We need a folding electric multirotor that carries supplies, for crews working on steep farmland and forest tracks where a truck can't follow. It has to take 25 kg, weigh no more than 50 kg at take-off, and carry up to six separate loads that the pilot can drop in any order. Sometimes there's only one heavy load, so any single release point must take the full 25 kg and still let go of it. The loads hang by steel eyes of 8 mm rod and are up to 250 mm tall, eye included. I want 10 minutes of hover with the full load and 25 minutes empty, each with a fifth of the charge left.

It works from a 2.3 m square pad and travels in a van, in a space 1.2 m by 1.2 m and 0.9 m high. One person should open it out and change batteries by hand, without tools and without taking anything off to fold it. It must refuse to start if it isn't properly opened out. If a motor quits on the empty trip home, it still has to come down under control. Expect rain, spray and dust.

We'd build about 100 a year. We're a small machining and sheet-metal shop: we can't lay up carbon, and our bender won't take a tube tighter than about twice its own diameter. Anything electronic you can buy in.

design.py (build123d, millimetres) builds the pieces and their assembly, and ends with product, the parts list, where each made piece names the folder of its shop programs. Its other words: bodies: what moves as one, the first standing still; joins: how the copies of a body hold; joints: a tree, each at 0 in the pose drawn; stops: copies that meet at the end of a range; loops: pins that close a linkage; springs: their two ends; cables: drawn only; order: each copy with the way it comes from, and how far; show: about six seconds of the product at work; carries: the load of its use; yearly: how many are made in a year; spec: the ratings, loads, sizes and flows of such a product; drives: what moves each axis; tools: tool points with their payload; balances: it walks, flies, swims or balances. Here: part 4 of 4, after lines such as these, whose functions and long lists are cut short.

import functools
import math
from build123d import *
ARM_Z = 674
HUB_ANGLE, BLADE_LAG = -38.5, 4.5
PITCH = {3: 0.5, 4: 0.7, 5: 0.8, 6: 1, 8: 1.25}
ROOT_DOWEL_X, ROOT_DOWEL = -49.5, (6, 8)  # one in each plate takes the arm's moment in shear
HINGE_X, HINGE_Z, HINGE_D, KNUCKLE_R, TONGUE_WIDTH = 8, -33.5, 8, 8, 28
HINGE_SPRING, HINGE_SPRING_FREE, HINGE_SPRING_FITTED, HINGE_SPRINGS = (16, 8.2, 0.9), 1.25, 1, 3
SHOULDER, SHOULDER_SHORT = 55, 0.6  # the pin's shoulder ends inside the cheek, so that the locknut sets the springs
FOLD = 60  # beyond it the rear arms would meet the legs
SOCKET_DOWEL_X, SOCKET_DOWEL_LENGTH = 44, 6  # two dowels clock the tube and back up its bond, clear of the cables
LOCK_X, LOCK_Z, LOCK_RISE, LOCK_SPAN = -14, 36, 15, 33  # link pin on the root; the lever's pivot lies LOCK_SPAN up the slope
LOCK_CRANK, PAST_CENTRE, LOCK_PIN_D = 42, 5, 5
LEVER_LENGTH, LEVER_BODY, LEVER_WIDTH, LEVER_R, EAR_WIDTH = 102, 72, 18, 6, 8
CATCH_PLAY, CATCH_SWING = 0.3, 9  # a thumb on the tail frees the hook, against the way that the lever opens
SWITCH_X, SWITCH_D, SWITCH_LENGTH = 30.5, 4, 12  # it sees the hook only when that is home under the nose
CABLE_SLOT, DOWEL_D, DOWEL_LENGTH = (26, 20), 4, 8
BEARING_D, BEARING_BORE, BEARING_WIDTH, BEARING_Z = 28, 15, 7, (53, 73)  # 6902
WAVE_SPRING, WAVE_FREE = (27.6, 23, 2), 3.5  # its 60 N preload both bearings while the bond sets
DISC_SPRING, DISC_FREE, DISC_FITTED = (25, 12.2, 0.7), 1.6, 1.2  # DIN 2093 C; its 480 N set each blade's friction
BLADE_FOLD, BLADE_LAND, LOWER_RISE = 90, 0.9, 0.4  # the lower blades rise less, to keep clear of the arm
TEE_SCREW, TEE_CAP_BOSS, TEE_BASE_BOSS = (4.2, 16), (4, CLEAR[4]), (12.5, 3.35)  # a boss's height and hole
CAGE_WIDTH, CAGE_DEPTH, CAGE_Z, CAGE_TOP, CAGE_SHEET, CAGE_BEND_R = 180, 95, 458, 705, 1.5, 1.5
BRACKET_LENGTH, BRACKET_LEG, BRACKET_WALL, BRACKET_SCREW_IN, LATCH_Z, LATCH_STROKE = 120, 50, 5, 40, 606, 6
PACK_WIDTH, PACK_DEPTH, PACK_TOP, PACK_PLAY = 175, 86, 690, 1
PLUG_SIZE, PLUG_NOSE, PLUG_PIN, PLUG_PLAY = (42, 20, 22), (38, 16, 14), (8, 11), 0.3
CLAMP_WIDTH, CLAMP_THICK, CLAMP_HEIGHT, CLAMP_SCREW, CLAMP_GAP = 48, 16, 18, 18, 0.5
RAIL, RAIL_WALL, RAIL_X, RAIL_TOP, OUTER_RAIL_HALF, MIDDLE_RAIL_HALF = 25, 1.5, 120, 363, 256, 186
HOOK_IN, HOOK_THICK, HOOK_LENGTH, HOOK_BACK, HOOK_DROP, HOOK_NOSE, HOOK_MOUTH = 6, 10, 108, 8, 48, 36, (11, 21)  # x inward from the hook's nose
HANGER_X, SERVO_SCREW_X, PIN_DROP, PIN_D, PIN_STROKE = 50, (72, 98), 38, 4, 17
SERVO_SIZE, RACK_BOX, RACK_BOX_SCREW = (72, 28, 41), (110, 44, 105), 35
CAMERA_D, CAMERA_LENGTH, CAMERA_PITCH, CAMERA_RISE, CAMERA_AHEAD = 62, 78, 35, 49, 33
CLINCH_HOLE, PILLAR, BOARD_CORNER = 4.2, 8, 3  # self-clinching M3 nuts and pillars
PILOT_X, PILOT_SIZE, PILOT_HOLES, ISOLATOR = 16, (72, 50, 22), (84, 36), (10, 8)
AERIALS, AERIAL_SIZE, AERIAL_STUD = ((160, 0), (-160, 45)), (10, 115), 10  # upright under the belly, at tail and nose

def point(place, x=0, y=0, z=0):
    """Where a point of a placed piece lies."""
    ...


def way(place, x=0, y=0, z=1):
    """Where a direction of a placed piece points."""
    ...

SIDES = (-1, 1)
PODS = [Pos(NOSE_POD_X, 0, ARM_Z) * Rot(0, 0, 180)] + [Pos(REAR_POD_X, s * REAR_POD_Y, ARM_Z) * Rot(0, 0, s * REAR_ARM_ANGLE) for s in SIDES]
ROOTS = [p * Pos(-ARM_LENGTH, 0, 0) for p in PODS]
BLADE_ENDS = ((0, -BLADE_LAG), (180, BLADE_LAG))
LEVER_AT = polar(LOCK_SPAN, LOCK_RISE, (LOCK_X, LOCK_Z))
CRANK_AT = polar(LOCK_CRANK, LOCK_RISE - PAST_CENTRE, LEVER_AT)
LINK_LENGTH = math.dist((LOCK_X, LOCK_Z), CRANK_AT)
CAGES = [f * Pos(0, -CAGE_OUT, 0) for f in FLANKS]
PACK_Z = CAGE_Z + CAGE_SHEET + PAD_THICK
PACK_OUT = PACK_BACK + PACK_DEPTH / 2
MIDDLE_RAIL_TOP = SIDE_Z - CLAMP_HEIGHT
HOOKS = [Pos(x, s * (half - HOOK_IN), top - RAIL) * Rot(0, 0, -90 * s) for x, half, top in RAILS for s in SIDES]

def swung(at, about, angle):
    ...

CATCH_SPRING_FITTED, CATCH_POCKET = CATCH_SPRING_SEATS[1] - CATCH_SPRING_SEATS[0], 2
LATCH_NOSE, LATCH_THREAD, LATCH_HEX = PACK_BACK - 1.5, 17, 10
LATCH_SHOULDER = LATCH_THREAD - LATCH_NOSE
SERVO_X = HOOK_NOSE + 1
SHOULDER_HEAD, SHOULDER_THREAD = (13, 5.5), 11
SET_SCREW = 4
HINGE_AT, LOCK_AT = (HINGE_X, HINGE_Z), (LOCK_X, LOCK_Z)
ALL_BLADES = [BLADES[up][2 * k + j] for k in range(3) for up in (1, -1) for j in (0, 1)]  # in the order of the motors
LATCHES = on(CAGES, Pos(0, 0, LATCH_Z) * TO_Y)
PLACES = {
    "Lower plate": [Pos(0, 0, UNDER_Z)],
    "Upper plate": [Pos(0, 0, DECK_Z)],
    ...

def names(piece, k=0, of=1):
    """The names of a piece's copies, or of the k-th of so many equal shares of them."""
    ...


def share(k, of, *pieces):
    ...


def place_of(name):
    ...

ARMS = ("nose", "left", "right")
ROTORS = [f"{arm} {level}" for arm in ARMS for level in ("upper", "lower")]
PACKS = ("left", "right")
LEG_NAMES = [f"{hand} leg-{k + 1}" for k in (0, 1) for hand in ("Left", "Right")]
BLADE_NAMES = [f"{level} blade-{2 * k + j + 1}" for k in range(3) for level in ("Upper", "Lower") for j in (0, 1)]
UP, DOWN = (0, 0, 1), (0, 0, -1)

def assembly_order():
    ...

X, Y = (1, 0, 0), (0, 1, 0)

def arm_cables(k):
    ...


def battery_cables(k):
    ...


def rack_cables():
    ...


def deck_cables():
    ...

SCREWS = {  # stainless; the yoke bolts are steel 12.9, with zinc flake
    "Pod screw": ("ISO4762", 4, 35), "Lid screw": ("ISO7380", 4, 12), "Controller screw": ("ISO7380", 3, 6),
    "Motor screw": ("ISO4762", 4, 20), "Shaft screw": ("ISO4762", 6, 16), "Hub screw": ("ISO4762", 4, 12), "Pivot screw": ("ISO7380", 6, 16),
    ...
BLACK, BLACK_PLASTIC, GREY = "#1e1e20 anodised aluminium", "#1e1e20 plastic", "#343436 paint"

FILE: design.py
MADE = {
    "Lower plate": ("aluminium 6061-T6", BLACK),
    "Upper plate": ("aluminium 6061-T6", BLACK),
    "Side post": ("aluminium 6061-T6", BLACK),
    "Standoff": ("aluminium 6061-T6", BLACK),
    "Canopy": ("ASA", "#e8062f plastic"),
    "Nose dam": ("foam", "black foam"),
    "Arm root": ("aluminium 7075-T6", BLACK),
    "Arm socket": ("aluminium 7075-T6", BLACK),
    "Lock lever": ("aluminium 7075-T6", BLACK),
    "Lock catch": ("aluminium 7075-T6", BLACK),
    "Catch spring": ("stainless steel 304", "stainless steel"),
    "Pressure bush": ("stainless steel 303", "stainless steel"),
    "Cable guide": ("PA12", BLACK_PLASTIC),
    "Lock link": ("aluminium 7075-T6", BLACK),
    "Lock bush": ("aluminium 7075-T6", BLACK),
    "Lock pin": ("stainless steel 303", "stainless steel"),
    "Arm tube": ("aluminium 6061-T6", BLACK),
    "Pod half": ("aluminium 6061-T6", BLACK),
    "Pod lid": ("aluminium 6061-T6", BLACK),
    "Pod cap": ("TPU", BLACK_PLASTIC),
    "Motor base": ("aluminium 6061-T6", BLACK),
    "Inner spacer": ("aluminium 6061-T6", "aluminium"),
    "Motor shaft": ("stainless steel 303", "stainless steel"),
    "Rotor cap": ("aluminium 6061-T6", BLACK),
    "Blade hub": ("aluminium 7075-T6", "aluminium"),
    "Hub plate": ("aluminium 7075-T6", "aluminium"),
    "Left leg": ("aluminium 6061-T6", BLACK),
    "Right leg": ("aluminium 6061-T6", BLACK),
    "Skid arch": ("PA12", BLACK_PLASTIC),
    "Foot damper": ("foam", "black foam"),
    "Leg socket": ("aluminium 6061-T6", BLACK),
    "Cross bar": ("aluminium 6061-T6", BLACK),
    "Side bar": ("aluminium 6061-T6", BLACK),
    "Cross tee cap": ("PA6-GF30", BLACK_PLASTIC),
    "Cross tee base": ("PA6-GF30", BLACK_PLASTIC),
    "Side tee cap": ("PA6-GF30", BLACK_PLASTIC),
    "Side tee base": ("PA6-GF30", BLACK_PLASTIC),
    "Cage front": ("aluminium 5052-H32", GREY),
    "Cage back": ("aluminium 5052-H32", GREY),
    "Cage bracket": ("aluminium 6061-T6", BLACK),
    "Battery pad": ("foam", "black foam"),
    "Cage saddle": ("aluminium 6061-T6", BLACK),
    "Bar clamp": ("aluminium 6061-T6", BLACK),
    "Middle rail": ("aluminium 6061-T6", BLACK),
    "Outer rail": ("aluminium 6061-T6", BLACK),
    "Rack yoke": ("aluminium 7075-T6", BLACK),
    "Rail plate": ("aluminium 6061-T6", BLACK),
    "Release hook": ("aluminium 6061-T6", BLACK),
    "Power board": ("FR4", "green"),
    "Signal board": ("FR4", "green"),
}


def thread(d, start, end, male=False, pitch=None):
    return {"male": male, "d": d, "pitch": pitch or PITCH[d], "from": list(start), "to": list(end)}


def bought(name, finish, grams, material=None, threads=()):
    return {"bought": name, "finish": finish, "grams": grams, **({"material": material} if material else {}), **({"threads": list(threads)} if threads else {})}


MOTOR = "frameless outrunner motor 102 x 16, 36 slots, 42 magnets, 100 rpm/V, 52 V 3500 W peak"
PLUNGER = "index plunger M10x1, 5 mm pin, with spring, no rest position"
SERVO = "geared linear servo 12 V 6 W, 300 N, 17 mm stroke"  # a dry steel eye with 25 kg takes 140 N to let go
BOUGHT = {
    **{name: {"bought": f"{standard} M{d}x{length}", "finish": "black stainless steel"} for name, (standard, d, length) in SCREWS.items()},
    "Yoke bolt": {"bought": "{} M{}x{}".format(*SCREWS["Yoke bolt"]), "finish": "blackened steel"},
    **{name: {"bought": f"ISO7040 M{d}", "finish": "black stainless steel"} for name, d in (("Hinge nut", 6), ("Leg nut", 5))},
    "Hinge pin": bought(f"ISO 7379 shoulder screw {HINGE_D} x {SHOULDER}, M6, 12.9, black zinc flake", "blackened steel", 28, threads=[thread(6, (0, 0, -SHOULDER), (0, 0, -SHOULDER - SHOULDER_THREAD), True)]),
    "Tee screw": {"bought": "TAPPING {}x{}".format(*TEE_SCREW), "finish": "black stainless steel"},
    "Friction washer": bought("sintered bronze friction washer 8.4 x 16 x 1.6", "bronze", 1.7),
    "Hinge spring": bought("disc spring DIN 2093 A {} x {} x {}".format(*HINGE_SPRING) + f", FREE {HINGE_SPRING_FREE}", "stainless steel", 1),
    "Wave spring": bought("wave spring for bearings {} x {}".format(*WAVE_SPRING) + f", 60 N at {WAVE_SPRING[2]}, FREE {WAVE_FREE}", "stainless steel", 1),
    **{f"{level} blade": bought(f"carbon-epoxy folding propeller blade 36 inch, {hand}, with root bush, from a balanced pair", "#3b3b3d plastic", 90)
       for level, hand in (("Upper", "clockwise"), ("Lower", "anticlockwise"))},
    **{name: {"bought": f"ISO7089 M{d}", "finish": "black stainless steel"} for name, d in (("Hinge washer", 6), ("Head washer", 8), ("Leg washer", 5))},
    "Disc spring": bought("disc spring DIN 2093 C {} x {} x {}".format(*DISC_SPRING) + f", FREE {DISC_FREE}", "stainless steel", 2),
    "Bush screw": {"bought": f"ISO4026 M4x{SET_SCREW}", "finish": "black stainless steel"},
    "Latch nut": {"bought": "ISO4035 M10x1", "finish": "black stainless steel"},
    "Antenna nut": {"bought": "ISO4035 M6", "finish": "stainless steel"},
    "Board pillar": {"bought": f"STANDOFF M3x{PILLAR}"},
    "Clinch nut": {"bought": "CLINCH M3"},
    "Root dowel": {"bought": "ISO2338 {}x{}".format(*ROOT_DOWEL), "finish": "stainless steel"},
    "Lever dowel": {"bought": f"ISO2338 {LOCK_PIN_D}x{LEVER_WIDTH}", "finish": "stainless steel"},
    "Pod dowel": {"bought": f"ISO2338 {DOWEL_D}x{DOWEL_LENGTH}", "finish": "stainless steel"},
    "Socket dowel": {"bought": f"ISO2338 {DOWEL_D}x{SOCKET_DOWEL_LENGTH}", "finish": "stainless steel"},
    "Lock clip": {"bought": "DIN6799 4", "finish": "stainless steel"},
    # sealed on both sides (2RS); the balls are not drawn
    "Bearing outer ring": {"bought": "BEARING 6902"},
    "Bearing inner ring": {"bought": "BEARING 6902"},
    "Blade washer": bought("PTFE washer 12.2 x 26 x 1", "white plastic", 1, "PTFE"),
    **{f"{window} trim": bought("silicone edge trim for 2.5 mm sheet, cut to length", "black rubber", 2, "silicone") for window in ("Lead", "Signal")},
    "Floor grommet": bought("silicone five-way split cable grommet for a 22 mm hole", "black rubber", 3, "silicone"),
    "Harness grommet": bought("silicone seven-way split cable grommet for a 28 mm hole", "black rubber", 4, "silicone"),
    "Slot grommet": bought("silicone grommet for a 26 x 20 slot", "black rubber", 1.2, "silicone"),
    "Grommet": bought("silicone three-way split cable grommet for a 48 x 26 slot", "#e8062f rubber", 6, "silicone"),
    "Phase grommet": bought("silicone three-way cable grommet 22 x 9 x 10", "black rubber", 1.2, "silicone"),
    "Stator": bought(MOTOR, "copper", 390),
    "Magnet ring": bought(MOTOR, "#232325 paint", 210),
    "Speed controller": bought("potted field-oriented speed controller 14S, 60 A, 120 A peak, PWM in, telemetry and lamp out", "black plastic", 95),
    "Pod lamp": bought("self-adhesive LED position lamp 12 V 0.5 W", "#2a2a2c plastic", 3),
    "Arm switch": bought(f"inductive proximity switch {SWITCH_D} x {SWITCH_LENGTH}, smooth barrel, 12 V, 1.5 mm range", "stainless steel", 1),
    "Battery": bought("semi-solid lithium pouch pack 14S 52 V 20 Ah, 5 C, 10 C peak, with management board, CAN, protection switch, 200 A fuse and thermistor", "#7d7d7f plastic", 4100),
    "Battery plug": bought("touch-proof anti-spark battery plug, two poles 200 A and four signal contacts", "black plastic", 45),
    "Hook bush": bought("PTFE-lined plain bush 4 x 5.5 x 10", "bronze", 1),
    "Latch body": bought(PLUNGER, "black stainless steel", 14, threads=[thread(10, (0, 0, LATCH_SHOULDER), (0, 0, -LATCH_NOSE), True, 1)]),
    "Latch pin": bought(PLUNGER, "black plastic", 10),
    "Release servo": bought(SERVO, BLACK_PLASTIC, 75, threads=[thread(4, (x, 0, -HOOK_BACK), (x, 0, -HOOK_BACK - 12)) for x in SERVO_SCREW_X]),
    "Release pin": bought(SERVO, "stainless steel", 5),
    "Rack controller": bought("six-channel servo controller 12 V 2 W, CAN, in a sealed case", "#4a4a4c plastic", 170, threads=[thread(4, (s * RACK_BOX_SCREW, 0, 0), (s * RACK_BOX_SCREW, 0, 10)) for s in SIDES]),
    "Camera head": bought("pilot camera with LED lamp 12 V 15 W", "#303032 paint", 190, threads=[thread(4, (s * CLAMP_SCREW, 0, CLAMP_HEIGHT), (s * CLAMP_SCREW, 0, CLAMP_HEIGHT + 12)) for s in SIDES]),
    "Camera glass": bought(f"cover glass {CAMERA_D - 6} x 2", "clear", 12, "glass"),
    "Flight controller": bought("flight controller 12 V 4 W, two supply inputs, with inertial sensors, barometer and satellite receiver", "#55585c paint", 95),
    "Compass": bought("sealed compass module 12 V 0.3 W, CAN", "black plastic", 18, threads=[thread(4, (s * CLAMP_SCREW, 0, 0), (s * CLAMP_SCREW, 0, 11)) for s in SIDES]),
    "Radio": bought("video and data radio 12 V 8 W, 20 km", "#2a2a2c paint", 70),
    "Regulator": bought("step-down regulator 100 V to 12 V 6 A, three current-limited outputs", "aluminium", 38),
    "Isolator": bought("rubber isolator 10 x 8, M3 male and female", "black rubber", 2, threads=[thread(3, (0, 0, 0), (0, 0, -5), True), thread(3, (0, 0, ISOLATOR[1]), (0, 0, ISOLATOR[1] - 5))]),
    "GNSS antenna": bought("self-adhesive satellite antenna 40 x 13", "black plastic", 25),
    "Radio antenna": bought("2.4 GHz dipole antenna 10 x 115, with M6 stud and lead", "black plastic", 14, threads=[thread(6, (0, 0, AERIAL_STUD), (0, 0, 0), True)]),
}


def pairs(a, b, how):
    """Joins each copy of a to the copy of b that it belongs to."""
    many, few = names(a), names(b)
    return [[name, few[n * len(few) // len(many)], how] for n, name in enumerate(many)]


def tee_clamps():
    """Both shells of a tee grip its leg and its bar."""
    gripped = lambda kind, n: (LEG_NAMES[n], min(names(f"{kind} bar"), key=lambda bar: math.dist(point(place_of(bar)), point(PLACES[f"{kind} tee cap"][n]))))
    return [[shell, tube, "clamp"] for kind in ("Cross", "Side") for half in ("cap", "base") for n, shell in enumerate(names(f"{kind} tee {half}")) for tube in gripped(kind, n)]


def joint(name, kind, on_body, moves, frame, at, axis, **more):
    return {"name": name, "type": kind, "on": on_body, "moves": moves, "at": list(point(frame, *at)), "axis": list(way(frame, *axis)), **more}


def side_view(at):
    return at[0], 0, at[1]


def lever_swing():
    """How far the toggle's lever turns while the arm folds."""
    pivot = swung(LEVER_AT, HINGE_AT, -FOLD)
    span, rise = math.dist(LOCK_AT, pivot), math.degrees(math.atan2(pivot[1] - LOCK_Z, pivot[0] - LOCK_X))
    inner = math.degrees(math.acos((span ** 2 + LOCK_CRANK ** 2 - LINK_LENGTH ** 2) / (2 * span * LOCK_CRANK)))
    return rise + 180 - inner + FOLD - (LOCK_RISE - PAST_CENTRE)


LEVER_SWING = math.floor(100 * lever_swing()) / 100
# The bush is set until the links pull 1 kN, nearly five times what the arm's weight asks of them; that holds the lever past its dead centre with 1.6 N m, and 0.06 of wear takes a sixth of it.
LOCK_STRAIN = 0.06
PARKED = -90 - HUB_ANGLE  # propellers across the arm, for folding
STOWED = 70  # so far the blades are folded back along the arm; they then pass camera and legs as the arm is lowered
FOLDED_BLADES = {f"{rotor} blade {j + 1}": s * STOWED for rotor in ROTORS for j, s in enumerate(SIDES)}
RELEASES = [f"release {n + 1}" for n in range(len(HOOKS))]

bodies, joints, loops, stops, springs = {"frame": []}, [], [], [], []
for k, arm in enumerate(ARMS):
    parked = {f"{rotor} rotor": PARKED for rotor in ROTORS[2 * k:2 * k + 2]}
    bodies[f"{arm} arm"] = share(k, 3, "Arm socket", "Cable guide", "Pressure bush", "Hinge pin", "Head washer", "Hinge spring", "Hinge washer", "Hinge nut", "Lever dowel", "Arm switch",
                                 "Arm tube", "Socket dowel", "Pod lamp",
                                 "Pod half", "Pod dowel", "Slot grommet", "Pod screw", "Pod lid", "Phase grommet", "Lid screw", "Speed controller", "Controller screw", "Pod cap",
                                 "Motor base", "Motor screw", "Stator", "Bearing outer ring", "Wave spring")
    bodies[f"{arm} lever"] = share(k, 3, "Lock lever", "Catch spring") + share(2 * k + 1, 6, "Lock pin", "Lock clip")
    bodies[f"{arm} catch"] = share(k, 3, "Lock catch")
    bodies[f"{arm} links"] = share(k, 3, "Lock link") + share(2 * k, 6, "Lock pin", "Lock clip")
    joints += [joint(f"{arm} lock", "hinge", f"{arm} arm", f"{arm} lever", ROOTS[k], side_view(LEVER_AT), (0, -1, 0), range=[0, LEVER_SWING], after={**parked, f"{arm} catch": CATCH_SWING},
                     holds_by=[f"Lock catch-{k + 1}", f"Arm socket-{k + 1}"]),
               joint(f"{arm} catch", "hinge", f"{arm} lever", f"{arm} catch", ROOTS[k], side_view(CRANK_AT), Y, range=[0, CATCH_SWING]),
               joint(f"{arm} fold", "hinge", "frame", f"{arm} arm", ROOTS[k], side_view(HINGE_AT), Y, range=[-LOCK_STRAIN, FOLD], after={**parked, f"{arm} catch": CATCH_SWING},
                     holds_by=[f"Pressure bush-{k + 1}", f"Friction washer-{2 * k + 1}"]),
               joint(f"{arm} link", "hinge", "frame", f"{arm} links", ROOTS[k], side_view(LOCK_AT), Y)]
    loops.append({"between": [f"{arm} links", f"{arm} lever"], "at": list(point(ROOTS[k], *side_view(CRANK_AT))), "axis": list(way(ROOTS[k], *Y))})
    stops += [{"joint": f"{arm} lock", "at": 0, "between": [f"Lock lever-{k + 1}", f"Arm socket-{k + 1}"]},
              *[{"joint": f"{arm} catch", "at": at, "between": [f"Lock catch-{k + 1}", f"Lock lever-{k + 1}"]} for at in (0, CATCH_SWING)],
              {"joint": f"{arm} fold", "at": FOLD, "between": [f"Arm socket-{k + 1}", f"Arm root-{k + 1}"]}]
    seat = PLACES["Catch spring"][k]
    springs.append({"copy": f"Catch spring-{k + 1}", "from": [f"{arm} catch", list(point(seat))], "to": [f"{arm} lever", list(point(seat, 0, 0, CATCH_SPRING_FITTED))]})
for k, rotor in enumerate(ROTORS):
    bodies[f"{rotor} rotor"] = share(k, 6, "Motor shaft", "Bearing inner ring", "Inner spacer", "Magnet ring", "Rotor cap", "Shaft screw", "Blade hub", "Hub screw", "Hub plate", "Pivot screw",
                                     "Blade washer", "Disc spring")
    joints.append(joint(f"{rotor} rotor", "hinge", f"{ARMS[k // 2]} arm", f"{rotor} rotor", PODS[k // 2], (0, 0, (-1) ** k * BEARING_Z[1]), UP))
    for j, (_, lag) in enumerate(BLADE_ENDS):
        blade, n = f"{rotor} blade {j + 1}", 2 * k + j
        bodies[blade] = [BLADE_NAMES[n]]
        joints.append(joint(blade, "hinge", f"{rotor} rotor", blade, ALL_BLADES[n], (0, 0, 0), UP, range=[-BLADE_FOLD - lag, BLADE_FOLD - lag], holds_by=[f"Blade washer-{4 * k + j + 3}", BLADE_NAMES[n]]))
for k, pack in enumerate(PACKS):
    bodies |= {f"{pack} battery": [f"Battery-{k + 1}"], f"{pack} plug": [f"Battery plug-{k + 1}"], f"{pack} latch": [f"Latch pin-{k + 1}"]}
    joints += [joint(f"{pack} latch", "slide", "frame", f"{pack} latch", LATCHES[k], (0, 0, 0), UP, range=[0, LATCH_STROKE], holds_by=[f"Latch pin-{k + 1}", f"Latch body-{k + 1}"]),
               joint(f"{pack} battery", "slide", "frame", f"{pack} battery", CAGES[k], (0, -PACK_OUT, PACK_Z), UP, range=[0, CAGE_TOP - PACK_Z], comes_out=True,
                     holds_by=[f"Latch pin-{k + 1}", f"Battery-{k + 1}"], after={f"{pack} latch": LATCH_STROKE}),
               joint(f"{pack} plug", "slide", f"{pack} battery", f"{pack} plug", CAGES[k], (0, -PACK_OUT, PACK_TOP), UP, range=[0, PLUG_NOSE[2] + 1], loose=True)]
    stops.append({"joint": f"{pack} battery", "at": 0, "between": [f"Battery-{k + 1}", f"Battery pad-{k + 1}"]})
for k, release in enumerate(RELEASES):
    bodies[release] = [f"Release pin-{k + 1}"]
    joints.append(joint(release, "slide", "frame", release, HOOKS[k], (SERVO_X, 0, -PIN_DROP), X, range=[0, PIN_STROKE]))


def spin(turns):
    """Upper rotors clockwise, lower ones anticlockwise."""
    return {f"{rotor} rotor": -(-1) ** k * 360 * turns for k, rotor in enumerate(ROTORS)}


product = {
    "name": "Folding coaxial three-arm carrier drone",
    "yearly": 100,
    "pieces": {**{name: {"folder": name.lower().replace(" ", "_"), "material": material, "finish": finish} for name, (material, finish) in MADE.items()}, **BOUGHT},
    "bodies": bodies,
    # Stators, magnet rings and the bearings' outer rings are bonded with high-temperature adhesive: a press fit would pinch the bearings, or let go in frost.
    "joins": [*pairs("Arm tube", "Arm socket", "glue"), *pairs("Stator", "Motor base", "glue"), *pairs("Magnet ring", "Rotor cap", "glue"),
              *pairs("Left leg", "Skid arch", "glue"), *pairs("Right leg", "Skid arch", "glue"), *pairs("Battery pad", "Cage front", "glue"),
              *pairs("Camera glass", "Camera head", "glue"), *pairs("GNSS antenna", "Upper plate", "glue"), *pairs("Nose dam", "Upper plate", "glue"),
              *pairs("Bearing outer ring", "Motor base", "glue"), *pairs("Friction washer", "Arm root", "glue"), *pairs("Arm switch", "Arm socket", "glue"),
              *[[lamp, half, "glue"] for lamp, half in zip(names("Pod lamp"), names("Pod half")[::2])], *pairs("Socket dowel", "Arm socket", "press"), *pairs("Hook bush", "Release hook", "press"),
              *pairs("Root dowel", "Arm root", "press"), *pairs("Lever dowel", "Arm socket", "press"), *pairs("Pod dowel", "Pod half", "press"), *pairs("Bearing inner ring", "Motor shaft", "press"),
              *pairs("Harness grommet", "Arm root", "press"), *pairs("Slot grommet", "Pod half", "press"), *pairs("Phase grommet", "Pod lid", "press"), *pairs("Pod cap", "Arm tube", "press"),
              *[[damper, leg, "press"] for damper, leg in zip(names("Foot damper"), LEG_NAMES)],
              *[[name, "Lower plate-1" if point(place_of(name))[2] < ARM_Z else "Upper plate-1", "press"] for name in names("Board pillar") + names("Clinch nut")],
              *pairs("Grommet", "Canopy", "snap"), *pairs("Floor grommet", "Lower plate", "snap"), *pairs("Lead trim", "Upper plate", "snap"), *pairs("Signal trim", "Upper plate", "snap"),
              *pairs("Cage back", "Cage front", "weld"), *pairs("Pod half", "Arm tube", "clamp"), *tee_clamps()],
    "joints": joints,
    "springs": springs,
    "loops": loops,
    "stops": stops,
    # 100 rpm a volt is 0.095 N m an ampere: 60 A give 5.7 N m, and the motor's 3,500 W give 9 at full speed
    # A pair of rotors lifts 200 N at 2,750 rpm and 4.7 N m (the nose arm's share of a loaded hover), and 335 N at 3,550 rpm and 7.9 N m.
    "drives": [{"joint": f"{rotor} rotor", "by": [f"Stator-{k + 1}", f"Magnet ring-{k + 1}"], "rated": 5.7, "peak": 9, "speed": 21600} for k, rotor in enumerate(ROTORS)]
    + [{"joint": release, "by": [f"Release servo-{k + 1}", f"Release pin-{k + 1}"], "rated": 200, "peak": 300, "speed": 5} for k, release in enumerate(RELEASES)],
    "tools": [{"on": "Middle rail-1", "at": [0, 0, MIDDLE_RAIL_TOP - RAIL], "payload_kg": 25}],  # the payload is shared by the six hooks round this point
    "balances": True,
    "carries": [{"on": names("Release hook"), "newtons": 245}],
    # 52 V: both batteries in parallel, by 35 mm2 leads, to M8 terminals of 250 A on the power board; 160 A in loaded hover, 380 A for seconds at full thrust, where the flight controller caps each pack at 190 A.
    #   A pack's switch closes only when its plug is home and its voltage agrees with the other's.
    #   Each speed controller has an XT90 socket there (45 A, 90 A peak) and two 6 mm2 leads: 35 A in a nose rotor's loaded hover, 65 to 75 A at full thrust.
    #   Three 8 mm2 phase leads plug its stator in; the upper controller also feeds the pod's lamp. No lift motor has a fuse, which could only stop it.
    #   Two 5 A fuses that break 500 V DC feed the two regulators, and a suppressor diode clamps the motors' braking surges.
    # 12 V, 6 A, flight: the left regulator, to the signal board, and from its sockets to the three arm switches and the flight controller,
    #   which feeds radio, satellite antennas and compass.
    # 12 V, 6 A, payload: the right regulator, to the camera head, to the rack controller with its six release servos, and to the flight controller's second input.
    # Signals: each speed controller has a PWM line and a telemetry line of its own, and each arm switch an input, through the signal board.
    #   The rack has a CAN bus to itself. The compass and each pack's management board (cells, current, temperature) report straight to the flight controller.
    # There are no brakes, encoders or stop button. The remote disarms the motors, an arm whose catch is not home blocks arming, and pulling the battery plugs isolates the craft.
    "cables": [*[c for k in range(3) for c in arm_cables(k)], *battery_cables(0), *battery_cables(1), *rack_cables(), *deck_cables()],
    "order": assembly_order(),  # cables are laid as each group is closed; a plunger follows its battery here, where in use the pack pushes it back
    "show": [{"move": {**{name: angle + PARKED for name, angle in spin(5).items()}, **dict.fromkeys(RELEASES, PIN_STROKE)}, "seconds": 3.4, "steady": True},
             {"move": {**FOLDED_BLADES, **{f"{arm} catch": CATCH_SWING for arm in ARMS}}, "seconds": 0.7},
             {"move": {f"{arm} lock": LEVER_SWING for arm in ARMS}, "seconds": 1.2},
             {"move": {f"{arm} lock": 0 for arm in ARMS}, "seconds": 1.2},
             {"move": {**dict.fromkeys(FOLDED_BLADES, 0), **{f"{arm} catch": 0 for arm in ARMS}}, "seconds": 0.7}],
    # 50 kg at take-off, less 25 kg of payload; the loads are a pair of rotors at full thrust, and the whole payload on one outer hook.
    # With aluminium for carbon the craft weighs 28.4 kg, and the forces and currents above are for 54 kg at take-off
    "spec": {"grams": 25000, "volts": 52, "loads": [{"on": "Pod half-1", "newtons": 335, "way": list(UP)}, {"on": "Release hook-1", "newtons": 245, "way": list(DOWN)}]},
}
